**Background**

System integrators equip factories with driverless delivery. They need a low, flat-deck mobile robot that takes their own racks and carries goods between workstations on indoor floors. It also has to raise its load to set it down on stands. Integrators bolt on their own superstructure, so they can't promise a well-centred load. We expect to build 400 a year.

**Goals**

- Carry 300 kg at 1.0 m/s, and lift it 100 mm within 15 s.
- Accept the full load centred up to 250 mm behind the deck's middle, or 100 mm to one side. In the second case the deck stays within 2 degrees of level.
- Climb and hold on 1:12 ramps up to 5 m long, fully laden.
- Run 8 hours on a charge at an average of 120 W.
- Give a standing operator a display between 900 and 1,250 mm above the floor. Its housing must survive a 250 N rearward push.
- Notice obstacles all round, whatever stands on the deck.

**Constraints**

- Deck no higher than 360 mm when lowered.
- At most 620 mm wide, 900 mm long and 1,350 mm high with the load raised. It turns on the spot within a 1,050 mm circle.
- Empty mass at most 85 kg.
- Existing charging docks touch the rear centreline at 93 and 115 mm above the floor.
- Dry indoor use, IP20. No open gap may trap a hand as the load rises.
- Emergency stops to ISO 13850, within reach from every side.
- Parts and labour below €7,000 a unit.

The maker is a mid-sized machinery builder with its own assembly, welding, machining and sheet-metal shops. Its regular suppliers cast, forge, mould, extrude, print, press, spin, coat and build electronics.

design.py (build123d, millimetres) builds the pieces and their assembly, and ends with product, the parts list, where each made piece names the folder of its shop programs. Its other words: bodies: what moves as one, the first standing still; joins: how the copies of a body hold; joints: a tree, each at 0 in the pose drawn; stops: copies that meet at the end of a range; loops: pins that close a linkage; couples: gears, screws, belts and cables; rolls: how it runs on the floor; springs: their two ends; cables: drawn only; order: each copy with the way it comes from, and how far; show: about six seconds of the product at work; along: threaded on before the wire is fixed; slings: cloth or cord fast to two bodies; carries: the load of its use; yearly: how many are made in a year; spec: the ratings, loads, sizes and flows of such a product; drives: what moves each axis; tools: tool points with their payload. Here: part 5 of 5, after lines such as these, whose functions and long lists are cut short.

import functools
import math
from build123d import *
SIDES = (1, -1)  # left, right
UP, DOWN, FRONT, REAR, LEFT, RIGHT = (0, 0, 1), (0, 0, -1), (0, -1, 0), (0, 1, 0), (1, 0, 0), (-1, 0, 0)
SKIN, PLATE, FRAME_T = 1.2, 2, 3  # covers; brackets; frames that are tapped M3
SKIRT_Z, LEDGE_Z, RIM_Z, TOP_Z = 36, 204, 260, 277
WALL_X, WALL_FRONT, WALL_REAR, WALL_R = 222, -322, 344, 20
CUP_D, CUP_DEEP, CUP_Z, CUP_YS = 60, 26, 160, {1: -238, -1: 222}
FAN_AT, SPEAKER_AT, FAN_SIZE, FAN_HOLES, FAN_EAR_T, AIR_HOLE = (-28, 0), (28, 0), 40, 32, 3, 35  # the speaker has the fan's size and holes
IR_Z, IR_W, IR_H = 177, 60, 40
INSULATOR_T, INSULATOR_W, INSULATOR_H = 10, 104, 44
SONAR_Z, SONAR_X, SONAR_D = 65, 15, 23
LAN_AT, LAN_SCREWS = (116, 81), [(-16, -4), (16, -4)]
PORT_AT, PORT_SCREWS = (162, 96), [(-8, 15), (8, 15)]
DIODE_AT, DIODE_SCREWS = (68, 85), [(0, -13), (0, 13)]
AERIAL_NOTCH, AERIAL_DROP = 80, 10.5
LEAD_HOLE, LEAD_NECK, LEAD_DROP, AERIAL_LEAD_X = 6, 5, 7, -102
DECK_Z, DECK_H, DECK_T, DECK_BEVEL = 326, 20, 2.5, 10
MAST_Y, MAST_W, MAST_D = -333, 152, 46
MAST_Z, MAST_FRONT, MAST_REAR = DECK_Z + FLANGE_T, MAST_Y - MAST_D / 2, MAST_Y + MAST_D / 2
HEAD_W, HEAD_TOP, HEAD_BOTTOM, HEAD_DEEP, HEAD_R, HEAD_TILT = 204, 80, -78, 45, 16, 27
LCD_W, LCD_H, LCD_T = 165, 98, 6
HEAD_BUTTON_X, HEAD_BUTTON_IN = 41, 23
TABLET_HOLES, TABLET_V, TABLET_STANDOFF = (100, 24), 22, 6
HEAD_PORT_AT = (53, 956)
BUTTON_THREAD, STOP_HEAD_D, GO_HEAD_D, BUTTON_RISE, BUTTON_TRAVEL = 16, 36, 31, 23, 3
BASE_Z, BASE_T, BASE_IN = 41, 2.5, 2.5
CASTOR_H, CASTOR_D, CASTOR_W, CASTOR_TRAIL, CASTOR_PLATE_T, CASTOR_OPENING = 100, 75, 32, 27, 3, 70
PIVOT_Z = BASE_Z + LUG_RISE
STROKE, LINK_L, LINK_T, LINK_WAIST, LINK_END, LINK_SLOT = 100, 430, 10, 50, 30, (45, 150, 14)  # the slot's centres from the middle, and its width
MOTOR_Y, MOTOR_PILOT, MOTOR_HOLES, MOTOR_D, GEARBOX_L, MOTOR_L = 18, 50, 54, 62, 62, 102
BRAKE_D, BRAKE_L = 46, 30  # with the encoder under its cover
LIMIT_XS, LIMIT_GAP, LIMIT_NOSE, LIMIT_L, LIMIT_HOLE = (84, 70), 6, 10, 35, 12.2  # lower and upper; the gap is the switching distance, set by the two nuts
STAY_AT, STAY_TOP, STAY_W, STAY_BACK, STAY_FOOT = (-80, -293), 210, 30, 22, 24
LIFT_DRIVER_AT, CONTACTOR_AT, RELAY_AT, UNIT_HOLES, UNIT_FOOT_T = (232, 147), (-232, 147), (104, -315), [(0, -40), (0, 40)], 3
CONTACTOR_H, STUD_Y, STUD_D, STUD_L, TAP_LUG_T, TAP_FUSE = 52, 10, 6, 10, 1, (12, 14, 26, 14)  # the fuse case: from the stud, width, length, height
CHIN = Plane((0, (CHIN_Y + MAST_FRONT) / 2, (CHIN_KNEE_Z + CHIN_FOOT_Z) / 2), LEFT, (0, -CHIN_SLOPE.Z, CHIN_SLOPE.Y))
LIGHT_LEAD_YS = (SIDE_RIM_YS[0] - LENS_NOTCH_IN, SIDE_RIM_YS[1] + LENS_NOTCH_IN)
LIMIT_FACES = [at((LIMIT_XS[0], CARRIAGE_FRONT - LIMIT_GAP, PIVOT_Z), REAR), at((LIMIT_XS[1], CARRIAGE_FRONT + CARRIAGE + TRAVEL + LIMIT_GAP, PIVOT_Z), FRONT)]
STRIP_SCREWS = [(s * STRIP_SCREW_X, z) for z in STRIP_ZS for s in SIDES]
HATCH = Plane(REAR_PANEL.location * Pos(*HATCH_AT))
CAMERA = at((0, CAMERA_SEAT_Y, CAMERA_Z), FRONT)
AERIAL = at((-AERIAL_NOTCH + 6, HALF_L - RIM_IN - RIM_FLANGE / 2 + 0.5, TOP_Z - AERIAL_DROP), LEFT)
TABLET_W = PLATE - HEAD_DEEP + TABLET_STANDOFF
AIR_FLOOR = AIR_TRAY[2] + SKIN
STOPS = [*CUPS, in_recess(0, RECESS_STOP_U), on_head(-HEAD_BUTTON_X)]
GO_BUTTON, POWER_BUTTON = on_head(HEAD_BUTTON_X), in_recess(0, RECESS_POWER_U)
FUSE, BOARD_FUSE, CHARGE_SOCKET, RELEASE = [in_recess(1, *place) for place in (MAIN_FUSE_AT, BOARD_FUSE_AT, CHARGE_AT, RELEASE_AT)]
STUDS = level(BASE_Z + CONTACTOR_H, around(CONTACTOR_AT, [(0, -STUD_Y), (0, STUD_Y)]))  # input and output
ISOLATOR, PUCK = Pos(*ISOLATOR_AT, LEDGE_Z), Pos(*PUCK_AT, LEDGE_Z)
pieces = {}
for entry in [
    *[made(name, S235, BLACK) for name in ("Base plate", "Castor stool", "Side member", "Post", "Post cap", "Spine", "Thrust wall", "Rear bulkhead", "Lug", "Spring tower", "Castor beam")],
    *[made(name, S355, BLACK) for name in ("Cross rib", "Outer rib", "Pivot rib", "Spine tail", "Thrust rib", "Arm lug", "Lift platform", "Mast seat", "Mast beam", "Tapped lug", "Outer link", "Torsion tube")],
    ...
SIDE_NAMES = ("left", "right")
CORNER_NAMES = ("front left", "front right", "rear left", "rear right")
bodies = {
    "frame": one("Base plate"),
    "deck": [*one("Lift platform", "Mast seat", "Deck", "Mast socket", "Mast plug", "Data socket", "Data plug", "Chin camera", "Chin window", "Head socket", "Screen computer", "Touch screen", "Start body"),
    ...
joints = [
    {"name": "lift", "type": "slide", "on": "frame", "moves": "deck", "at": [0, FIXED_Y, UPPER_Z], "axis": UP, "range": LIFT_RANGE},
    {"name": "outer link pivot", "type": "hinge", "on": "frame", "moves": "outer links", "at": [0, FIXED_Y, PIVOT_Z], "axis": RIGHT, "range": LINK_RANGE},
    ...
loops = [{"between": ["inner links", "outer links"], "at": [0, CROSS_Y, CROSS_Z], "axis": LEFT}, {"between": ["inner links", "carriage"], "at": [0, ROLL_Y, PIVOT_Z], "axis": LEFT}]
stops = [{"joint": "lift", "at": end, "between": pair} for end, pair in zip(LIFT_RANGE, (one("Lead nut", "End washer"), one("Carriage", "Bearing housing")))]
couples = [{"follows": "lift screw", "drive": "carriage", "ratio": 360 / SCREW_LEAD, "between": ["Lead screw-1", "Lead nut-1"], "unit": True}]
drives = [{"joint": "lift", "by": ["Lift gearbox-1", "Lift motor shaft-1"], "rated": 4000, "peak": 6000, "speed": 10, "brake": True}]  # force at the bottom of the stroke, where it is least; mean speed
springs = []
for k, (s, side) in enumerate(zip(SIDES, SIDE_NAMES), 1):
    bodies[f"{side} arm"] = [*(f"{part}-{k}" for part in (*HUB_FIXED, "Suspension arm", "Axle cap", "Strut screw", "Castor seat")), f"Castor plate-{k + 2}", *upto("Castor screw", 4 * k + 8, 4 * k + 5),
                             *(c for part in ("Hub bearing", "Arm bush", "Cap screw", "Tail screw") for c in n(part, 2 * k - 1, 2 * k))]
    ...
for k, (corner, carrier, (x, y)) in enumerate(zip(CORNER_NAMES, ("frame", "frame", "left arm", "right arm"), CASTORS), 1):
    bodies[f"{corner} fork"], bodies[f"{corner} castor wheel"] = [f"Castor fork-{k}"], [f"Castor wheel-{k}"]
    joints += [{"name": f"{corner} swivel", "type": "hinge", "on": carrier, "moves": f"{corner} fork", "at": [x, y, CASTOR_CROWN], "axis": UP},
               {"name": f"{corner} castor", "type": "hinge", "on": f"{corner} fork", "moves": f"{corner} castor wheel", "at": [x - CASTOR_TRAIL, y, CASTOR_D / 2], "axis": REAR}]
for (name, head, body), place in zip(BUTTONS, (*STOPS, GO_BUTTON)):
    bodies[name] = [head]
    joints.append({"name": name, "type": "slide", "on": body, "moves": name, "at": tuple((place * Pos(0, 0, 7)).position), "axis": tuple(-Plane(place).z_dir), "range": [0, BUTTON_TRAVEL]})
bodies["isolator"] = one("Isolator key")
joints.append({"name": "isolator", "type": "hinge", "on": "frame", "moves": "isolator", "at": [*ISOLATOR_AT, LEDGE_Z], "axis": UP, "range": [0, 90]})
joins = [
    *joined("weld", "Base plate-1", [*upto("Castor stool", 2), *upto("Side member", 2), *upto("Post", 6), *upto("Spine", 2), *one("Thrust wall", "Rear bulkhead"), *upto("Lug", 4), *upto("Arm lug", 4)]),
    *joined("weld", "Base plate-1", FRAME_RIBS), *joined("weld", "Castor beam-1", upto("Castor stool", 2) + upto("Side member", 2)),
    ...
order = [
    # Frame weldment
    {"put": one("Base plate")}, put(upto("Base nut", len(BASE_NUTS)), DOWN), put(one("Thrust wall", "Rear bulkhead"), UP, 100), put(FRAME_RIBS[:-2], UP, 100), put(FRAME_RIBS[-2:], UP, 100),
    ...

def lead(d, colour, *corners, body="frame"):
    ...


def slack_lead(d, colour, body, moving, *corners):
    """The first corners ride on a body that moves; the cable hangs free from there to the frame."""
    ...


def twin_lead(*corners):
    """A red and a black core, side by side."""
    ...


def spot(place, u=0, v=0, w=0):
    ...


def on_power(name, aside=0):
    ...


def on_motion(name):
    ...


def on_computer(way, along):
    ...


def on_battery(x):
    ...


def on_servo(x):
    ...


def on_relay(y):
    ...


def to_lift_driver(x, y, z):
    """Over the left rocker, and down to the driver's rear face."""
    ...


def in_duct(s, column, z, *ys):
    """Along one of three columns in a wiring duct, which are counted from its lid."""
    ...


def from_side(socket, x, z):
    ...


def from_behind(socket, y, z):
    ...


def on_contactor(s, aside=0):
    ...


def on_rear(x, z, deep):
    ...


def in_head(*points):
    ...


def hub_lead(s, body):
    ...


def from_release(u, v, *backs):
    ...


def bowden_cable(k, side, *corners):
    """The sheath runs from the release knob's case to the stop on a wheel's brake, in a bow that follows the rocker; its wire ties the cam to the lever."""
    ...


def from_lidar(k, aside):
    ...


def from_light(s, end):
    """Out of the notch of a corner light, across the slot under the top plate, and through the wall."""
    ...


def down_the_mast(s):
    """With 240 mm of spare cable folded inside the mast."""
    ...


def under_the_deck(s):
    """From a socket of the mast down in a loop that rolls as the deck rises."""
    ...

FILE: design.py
def up_the_stay(s):
    return (STAY_AT[0], STAY_AT[1] - s * 2.6, STAY_TOP - 50)


def to_head_button(s):
    u, top = s * HEAD_BUTTON_X, TABLET_W + 8
    return in_head((u, HEAD_TOP - 26, -HEAD_BUTTON_IN), (u, TABLET_V, top + 9), (s * 20, TABLET_V, top + 9), (s * 20, TABLET_V, top))


def to_screen_computer(u):
    return in_head((u, -11, TABLET_W + 4.5), (u, TABLET_V - 13, TABLET_W + 4.5))


# Rails
#   38.4 V, 40 A: battery, fuse, isolator, contactor, then the servo driver (2 x 15 A peak; 6 mm2 cores) and the lift driver (9 A; 4 mm2).
#   38.4 V, 3 A: from the isolator through a 5 A fuse to the power board, ahead of the contactor, so that the computers stay on in a stop.
#     The board charges the drivers' capacitors through 22 ohm and reads their voltage before the contactor may close. That path runs through a relay
#     that only the safety relay feeds, and through a 0.2 A resettable fuse; its lead has a 2 A fuse on the contactor's stud, and a plug that fits no other socket.
#   12 V A, 3 A: power board to both lidars and to the navigation computer, which feeds the front camera at 5 V over USB.
#   12 V B, 3 A: power board to the screen computer (5 V for screen and chin camera), the motion board, the safety relay and the contactor's coil.
#   5 V, 1 A and 3.3 V, 0.3 A: made on the motion board, for sonar, docking receiver, gyroscope and controller.
#   43.2 V, 6.5 A in: charging strips or charge socket, each through an ideal diode that keeps it dead, to the battery's fused charge port.
#     The power board reads the strips' voltage; the battery reports its current and charge by CAN.
# Drives and inputs
#   Hub motors, with encoders, Hall sensors and brakes: one channel each of the servo driver, which takes CAN from the motion board.
#     Springs close the brakes whenever the driver loses its supply or its enable: 2 x 20 N m give 570 N, against 306 N for 375.5 kg on 1:12 and 449 N on 7 degrees.
#     Half a turn of the knob behind the side door frees both by Bowden cables, with or without power; its switch then opens both stop chains.
#   Lift motor, its brake, its encoder and both limit switches: the lift driver, which reports height and faults by CAN, and each limit on a core of its own; the screw also locks itself.
#   Four stop buttons: both contacts of each, in two chains to the safety relay, which finds a short on either. Any button makes it open the contactor's coil,
#     the precharge relay and the enables of both drivers at once. It arms again only if the contactor's mirror contact has closed; the motion board then waits for the start button.
#   Fan, corner lights, sonar and docking receiver: the motion board. Lidars, head, front camera, speaker, aerials and sockets: the navigation computer.
cables = [
    hub_lead(1, "left arm"), hub_lead(-1, "right arm"),  # hub motors and their brakes
    lead(5, "red", on_battery(-22), (-22, 230, 204), (15, 230, 214), (140, 230, 214), (170, 205, 193), (211, 205, 193), (211, 122, 193), (211, 122, 117), spot(FUSE, 0, 5, -16)),  # battery to fuse
    lead(5, "red", spot(FUSE, 0, -5, -16), (217, 122, 127), (217, 122, 184), (217, 212, 184), (-195, 212, 184), (-215, 190, 138), (-238, 162, 138), spot(ISOLATOR, 0, 6, -26)),  # fuse to isolator
    lead(5, "red", spot(ISOLATOR, -4, -5, -26), (-242, 151, 154), (-232, 137, 124), on_contactor(-1)),  # isolator to contactor
    lead(5, "red", on_contactor(1), (-232, 157, 124), (-205, 203, 152), *in_duct(-1, 0, 152, 203), *in_duct(-1, 0, 136, 160, -253), (5, -253, 136), on_servo(5)),  # contactor to servo driver
    lead(5, "black", on_battery(-38), (-38, 228, 204), *in_duct(-1, 0, 204, 228), *in_duct(-1, 0, 129.5, 228, -253), (-5, -253, 129.5), on_servo(-5)),  # battery minus to servo driver
    lead(4, "red", on_contactor(1, 3), (-229, 157, 116), (-203, 213, 147), *to_lift_driver(250, 213, 147)),  # lift driver's plus
    lead(4, "black", on_battery(-33), (-33, 224, 204), (-33, 224, 157), (120, 224, 157), (150, 213, 157), *to_lift_driver(244, 213, 157)),  # lift driver's minus
    lead(6, "black", (20, MOTOR_Y + GEARBOX_L + MOTOR_L, PIVOT_Z + 20), (20, 226, 95), (95, 226, 95), (95, 226, 150), (140, 206, 150), *to_lift_driver(238, 206, 150)),  # lift motor and brake, four cores
    lead(3, "grey", (0, MOTOR_Y + GEARBOX_L + MOTOR_L + BRAKE_L, 85), (0, 226, 85), (0, 226, 170), (110, 226, 170), (140, 206, 157), *to_lift_driver(231, 206, 157)),  # lift encoder
    lead(4, "purple", *from_side(on_motion("lift"), 78, 164)[::-1], (120, 230, 164), (140, 206, 164), *to_lift_driver(225, 206, 164)),  # lift driver's CAN and limit signals
    lead(3, "black", spot(LIMIT_FACES[0], w=-LIMIT_L), (LIMIT_XS[0], -264, 75), (LIMIT_XS[0], -264, 117), *in_duct(1, 0, 117, -264, 196), *in_duct(1, 0, 157, 196), *to_lift_driver(219, 196, 157)),  # lower limit switch
    lead(3, "black", spot(LIMIT_FACES[1], w=-LIMIT_L), (LIMIT_XS[1], -44, 75), *in_duct(1, 2, 75, -44), *in_duct(1, 2, 110, -44, 200), *in_duct(1, 2, 150, 200), *to_lift_driver(214, 200, 150)),  # upper limit switch
    slack_lead(5, "grey", "deck", under_the_deck(-1), up_the_stay(-1), (STAY_AT[0], STAY_AT[1] + 2.6, 238), *in_duct(-1, 0, 238, -262), *in_duct(-1, 0, 117, -262, 234), *from_side(on_power("head"), -84, 117)),  # head supply and head stop, six cores
    slack_lead(5, "blue", "deck", under_the_deck(1), up_the_stay(1), (STAY_AT[0], STAY_AT[1] - 2.6, 245), *in_duct(-1, 0, 245, -255), *in_duct(-1, 0, 123, -255, 238), (-90, 253, 150), on_computer(RIGHT, -30)),  # head network
    lead(5, "red", spot(ISOLATOR, 6, -3, -26), (-232, 153, 158), (-208, 180, 158), (-200, 212, 173), (205, 212, 173), (205, 162, 173), (205, 162, 117), spot(BOARD_FUSE, 0, 5, -16)),  # isolator to board fuse
    lead(3, "red", spot(BOARD_FUSE, 0, -5, -16), (223, 162, 127), (223, 162, 178), (205, 205, 178), (120, 205, 178), (100, 240, 190), (70, 352, 190), *from_behind(on_power("battery", -2.5), 352, 190)),  # power board plus
    lead(3, "black", on_battery(-28), (-28, 300, 204), *from_behind(on_power("battery", 2.5), 346, 204)),  # power board minus
    lead(3, "purple", on_battery(0), (0, 221, 204), (0, 221, 191), (-76, 221, 191), *from_side(on_motion("battery"), -76, 191)),  # battery's CAN
    lead(3, "red", spot(CHARGE_SOCKET, 0, 5, -16), (221, 198, 117), (221, 198, 168), (130, 198, 168), (105, 250, 175), (105, 320, 175), *from_behind(on_rear(*DIODE_AT, 16), 355, 175)),  # charge socket to diode
    lead(3, "black", spot(CHARGE_SOCKET, 0, -5, -16), (225, 198, 127), (225, 198, 198), (140, 198, 198), (100, 222, 204), (38, 222, 204), on_battery(38)),  # charge socket's minus
    lead(3, "red", on_rear(*STRIP_SCREWS[0], INSULATOR_T + 2), (28, 365, 115), (28, 365, 140), *from_behind(on_rear(DIODE_AT[0], DIODE_AT[1] + 10, 16), 365, 140)),  # plus strip to diode
    lead(3, "red", *from_behind(on_rear(DIODE_AT[0], DIODE_AT[1] - 10, 16), 339, 204)[::-1], (30, 300, 204), on_battery(30)),  # diode to battery
    lead(3, "black", on_rear(*STRIP_SCREWS[2], INSULATOR_T + 2), (28, 368, 93), (52, 358, 93), (52, 358, 196), (45, 335, 196), (22, 310, 204), on_battery(22)),  # minus strip to battery
    lead(3, "grey", on_rear(*STRIP_SCREWS[1], INSULATOR_T + 2), (-28, 371, 115), (-28, 371, 81), (32, 371, 81), on_power("charge")),  # voltage on the strips
    lead(4, "blue", *from_lidar(0, 3), *in_duct(1, 0, 184, -250), *in_duct(1, 0, 129.5, -250, 236), (90, 257, 150), on_computer(LEFT, -26)),  # front lidar
    lead(3, "black", *from_lidar(0, -3), *in_duct(1, 1, 184, -257), *in_duct(1, 1, 124, -257, 236), *from_side(on_power("front lidar"), 82, 124)),  # front lidar's supply
    lead(4, "blue", *from_lidar(1, -3), *from_side(on_computer(RIGHT, 16), -85, 184)),  # rear lidar
    lead(3, "black", *from_lidar(1, 3), *from_side(on_power("rear lidar"), -74, 184)),  # rear lidar's supply
    lead(4, "black", spot(CAMERA, 30, 0, -22), (30, -353, 126), (30, -353, 156), *in_duct(1, 0, 156, -275), *in_duct(1, 0, 123, -275, 230), (85, 247, 150), on_computer(LEFT, -36)),  # front camera
    lead(4, "grey", on_power("link"), (10, 344, 81), (12, 344, 111), on_motion("link")),  # link between the boards
    lead(3, "black", on_power("computer"), *from_side(on_computer(LEFT, 29), 74, 81)),  # computer's supply
    lead(3, "black", on_motion("usb"), *from_behind(on_computer(REAR, -8), 341, 111)),  # motion board to computer
    lead(4, "grey", (-218, 171, BASE_Z + 20), (-218, 171, 110), (-200, 197, 161), (-125, 197, 161), (-110, 235, 161), *from_side(on_power("coil"), -88, 161)),  # contactor's coil and mirror contact
    lead(3, "red", *[spot(STUDS[1], 0, TAP_FUSE[0] + TAP_FUSE[2] + out, TAP_FUSE[3] / 2) for out in (0, 12)], (-222, 207, 150), (-205, 206, 166), (-120, 206, 166), (-100, 240, 166),
         *from_side(on_power("bus", 8), -82, 166)),  # precharge, from its fuse
    lead(5, "yellow", on_relay(-292), (RELAY_AT[0], -292, 117), *in_duct(1, 2, 117, -266, 236), *from_side(on_power("safety"), 88, 117)),  # safety relay, nine cores
    lead(3, "yellow", on_relay(-305), (RELAY_AT[0], -305, 104), (35, -253, 104), on_servo(35)),  # servo driver's enable
    lead(3, "yellow", on_relay(-318), (RELAY_AT[0], -318, 110), *in_duct(1, 1, 110, -272, 192), *in_duct(1, 1, 153, 192), *to_lift_driver(234, 192, 153)),  # lift driver's enable
    lead(4, "yellow", *from_release(-14, 0, 0, 34), (198, 184, 162), (120, 190, 162), (104, 230, 156), *from_side(on_power("release"), 96, 156)),  # switch of the brake release, four cores
    *bowden_cable(0, "left", (200, 40, 250)), *bowden_cable(1, "right", (190, 190, 240), (150, 228, 240), (-150, 228, 240), (-195, 185, 240), (-200, 125, 240)),  # hand release of both brakes
    lead(4, "yellow", spot(STOPS[0], 0, 0, -26), (180, -238, 160), *in_duct(1, 0, 165, -241), *in_duct(1, 0, 136, -241, 236), *from_side(on_power("left stop"), 84, 136)),  # left stop, four cores like the others
    lead(4, "yellow", (-233, 215, CUP_Z), (-233, 200, CUP_Z), (-205, 200, 177), (-120, 200, 177), (-98, 240, 177), *from_side(on_power("right stop"), -94, 177)),  # right stop
    lead(4, "yellow", spot(STOPS[2], 0, 0, -26), (-153, 328, 158), (-120, 328, 158), (-120, 328, 196), *from_behind(on_power("rear stop"), 358, 196)),  # rear stop
    lead(3, "grey", spot(POWER_BUTTON, 0, 0, -28), (-90, 331, 158), (-90, 331, 186), (-70, 364, 186), *from_behind(on_power("button"), 364, 186)),  # power button
    lead(3, "purple", on_motion("servo"), (-100, 269, 111), *in_duct(-1, 1, 124, 232, -253), (-35, -253, 124), on_servo(-35)),  # servo driver's CAN
    lead(3, "black", on_rear(0, SONAR_Z + 10, 16), (0, 366, 75), *from_behind(on_motion("sonar"), 366, 75)),  # sonar
    lead(3, "black", on_rear(-20, IR_Z, 14), *from_behind(on_motion("dock"), 350, IR_Z)),  # docking receiver
    lead(4, "blue", on_rear(LAN_AT[0], LAN_AT[1] + 7, 14), (116, 380, 121), *from_side(on_computer(LEFT, 36), 85, 121)),  # network socket
    lead(3, "black", on_rear(PORT_AT[0] - 13, PORT_AT[1] + 14, 8), (130, 387, 110), (102, 360, 110), *from_side(on_computer(LEFT, 10), 98, 128)),  # service socket
    lead(3, "black", spot(HATCH.location, *SPEAKER_AT, AIR_FLOOR + 18), (151, 330, 157), (151, 330, 220), *from_side(on_computer(LEFT, 0), 110, 220)),  # speaker, with slack for the hatch to come off
    lead(3, "black", spot(HATCH.location, FAN_AT[0] - FAN_SIZE / 2, FAN_AT[1], AIR_FLOOR + 5), (46, 378.6, 157), (46, 378.6, 190), *from_behind(on_motion("fan"), 341, 190)),  # fan, likewise
    lead(3, "black", spot(PUCK, -3, 0, -13), (240, 150, 176), (200, 165, 187), (200, 200, 187), (130, 200, 187), *from_side(on_computer(LEFT, -14), 95, 187)),  # radio aerial

    lead(3, "black", spot(AERIAL, 0, 0, -9), spot(AERIAL, 0, 0, -28), (AERIAL_LEAD_X, WALL_REAR - 24, TOP_Z - AERIAL_DROP), *from_side(on_computer(RIGHT, -10), AERIAL_LEAD_X, 215)),  # WiFi aerial
    *[core for s, side in zip(SIDES, SIDE_NAMES) for core in twin_lead(*from_light(s, 0), (s * 195, LIGHT_LEAD_YS[0], TOP_Z - LEAD_DROP), *in_duct(s, 1, 200, -246), *in_duct(s, 1, 133, -246, 232),
                                                                        *from_side(on_motion(f"front {side} light"), s * 76, 133))],  # front lights
    *[core for s, side in zip(SIDES, SIDE_NAMES) for core in twin_lead(*from_light(s, 1), (s * 195, LIGHT_LEAD_YS[1], TOP_Z - LEAD_DROP), *from_side(on_motion(f"rear {side} light"), s * 101, 225))],  # rear lights
    lead(3, "yellow", *to_head_button(-1), body="deck"),  # head stop, passed on by the screen computer's terminals
    lead(5, "grey", *down_the_mast(-1), body="deck"),  # head supply and head stop, in the mast
    lead(5, "blue", *down_the_mast(1), body="deck"),  # head network, in the mast
    lead(3, "grey", *to_head_button(1), body="deck"),  # start button
    lead(1, "orange", *in_head((0, -10, -SKIN - LCD_T), (0, -10, -16), (0, TABLET_V, -16), (0, TABLET_V, TABLET_W + 8)), body="deck"),  # screen
    lead(3, "black", *[spot(CHIN.location, -25, -3, -w) for w in (16, 45)], *to_screen_computer(-25), body="deck"),  # chin camera
    lead(3, "black", *[(HEAD_PORT_AT[0] - 6, y, HEAD_PORT_AT[1]) for y in (MAST_REAR - SKIN - 12, MAST_Y - 3)], *to_screen_computer(35), body="deck"),  # head socket
]

RUN = 400
CASTOR_ROLL = math.degrees(RUN / (CASTOR_D / 2))

product = {
    "name": "Dual-laser delivery robot",
    "yearly": 400,
    "pieces": pieces,
    "bodies": bodies,
    "joins": joins,
    "joints": joints,
    "stops": stops,
    "loops": loops,
    "couples": couples,
    "springs": springs,
    "slings": [["Bellows-1", "frame", "deck"]],
    "drives": drives,
    "tools": [{"on": "Deck-1", "at": [0, 40, DECK_Z], "payload_kg": 300}],
    "rolls": {"along": FRONT, "wheels": [["left wheel", "Hub tyre-1"], ["right wheel", "Hub tyre-2"]]},
    "carries": [{"on": ["Deck-1"], "newtons": 2950}],
    "cables": cables,
    "order": order,
    "show": [
        {"move": {"start button": BUTTON_TRAVEL}, "seconds": 0.3},
        {"light": True, "move": {"start button": 0, **{f"{corner} swivel": -90 for corner in CORNER_NAMES}}, "seconds": 0.7},
        {"move": {"lift": STROKE}, "seconds": 1.6},
        {"move": {"roll": RUN, **{f"{corner} castor": CASTOR_ROLL for corner in CORNER_NAMES}}, "seconds": 2},
        {"move": {"lift": 0}, "seconds": 1.6},
    ],
    "spec": {"size": [568, 804, 1104], "grams": 75500, "volts": 38.4, "watts": 120, "run_hours": 8, "ip": 20,  # for indoor floors; open underneath
             "loads": [{"on": "Head wrap-1", "newtons": 250, "way": REAR}]},
}
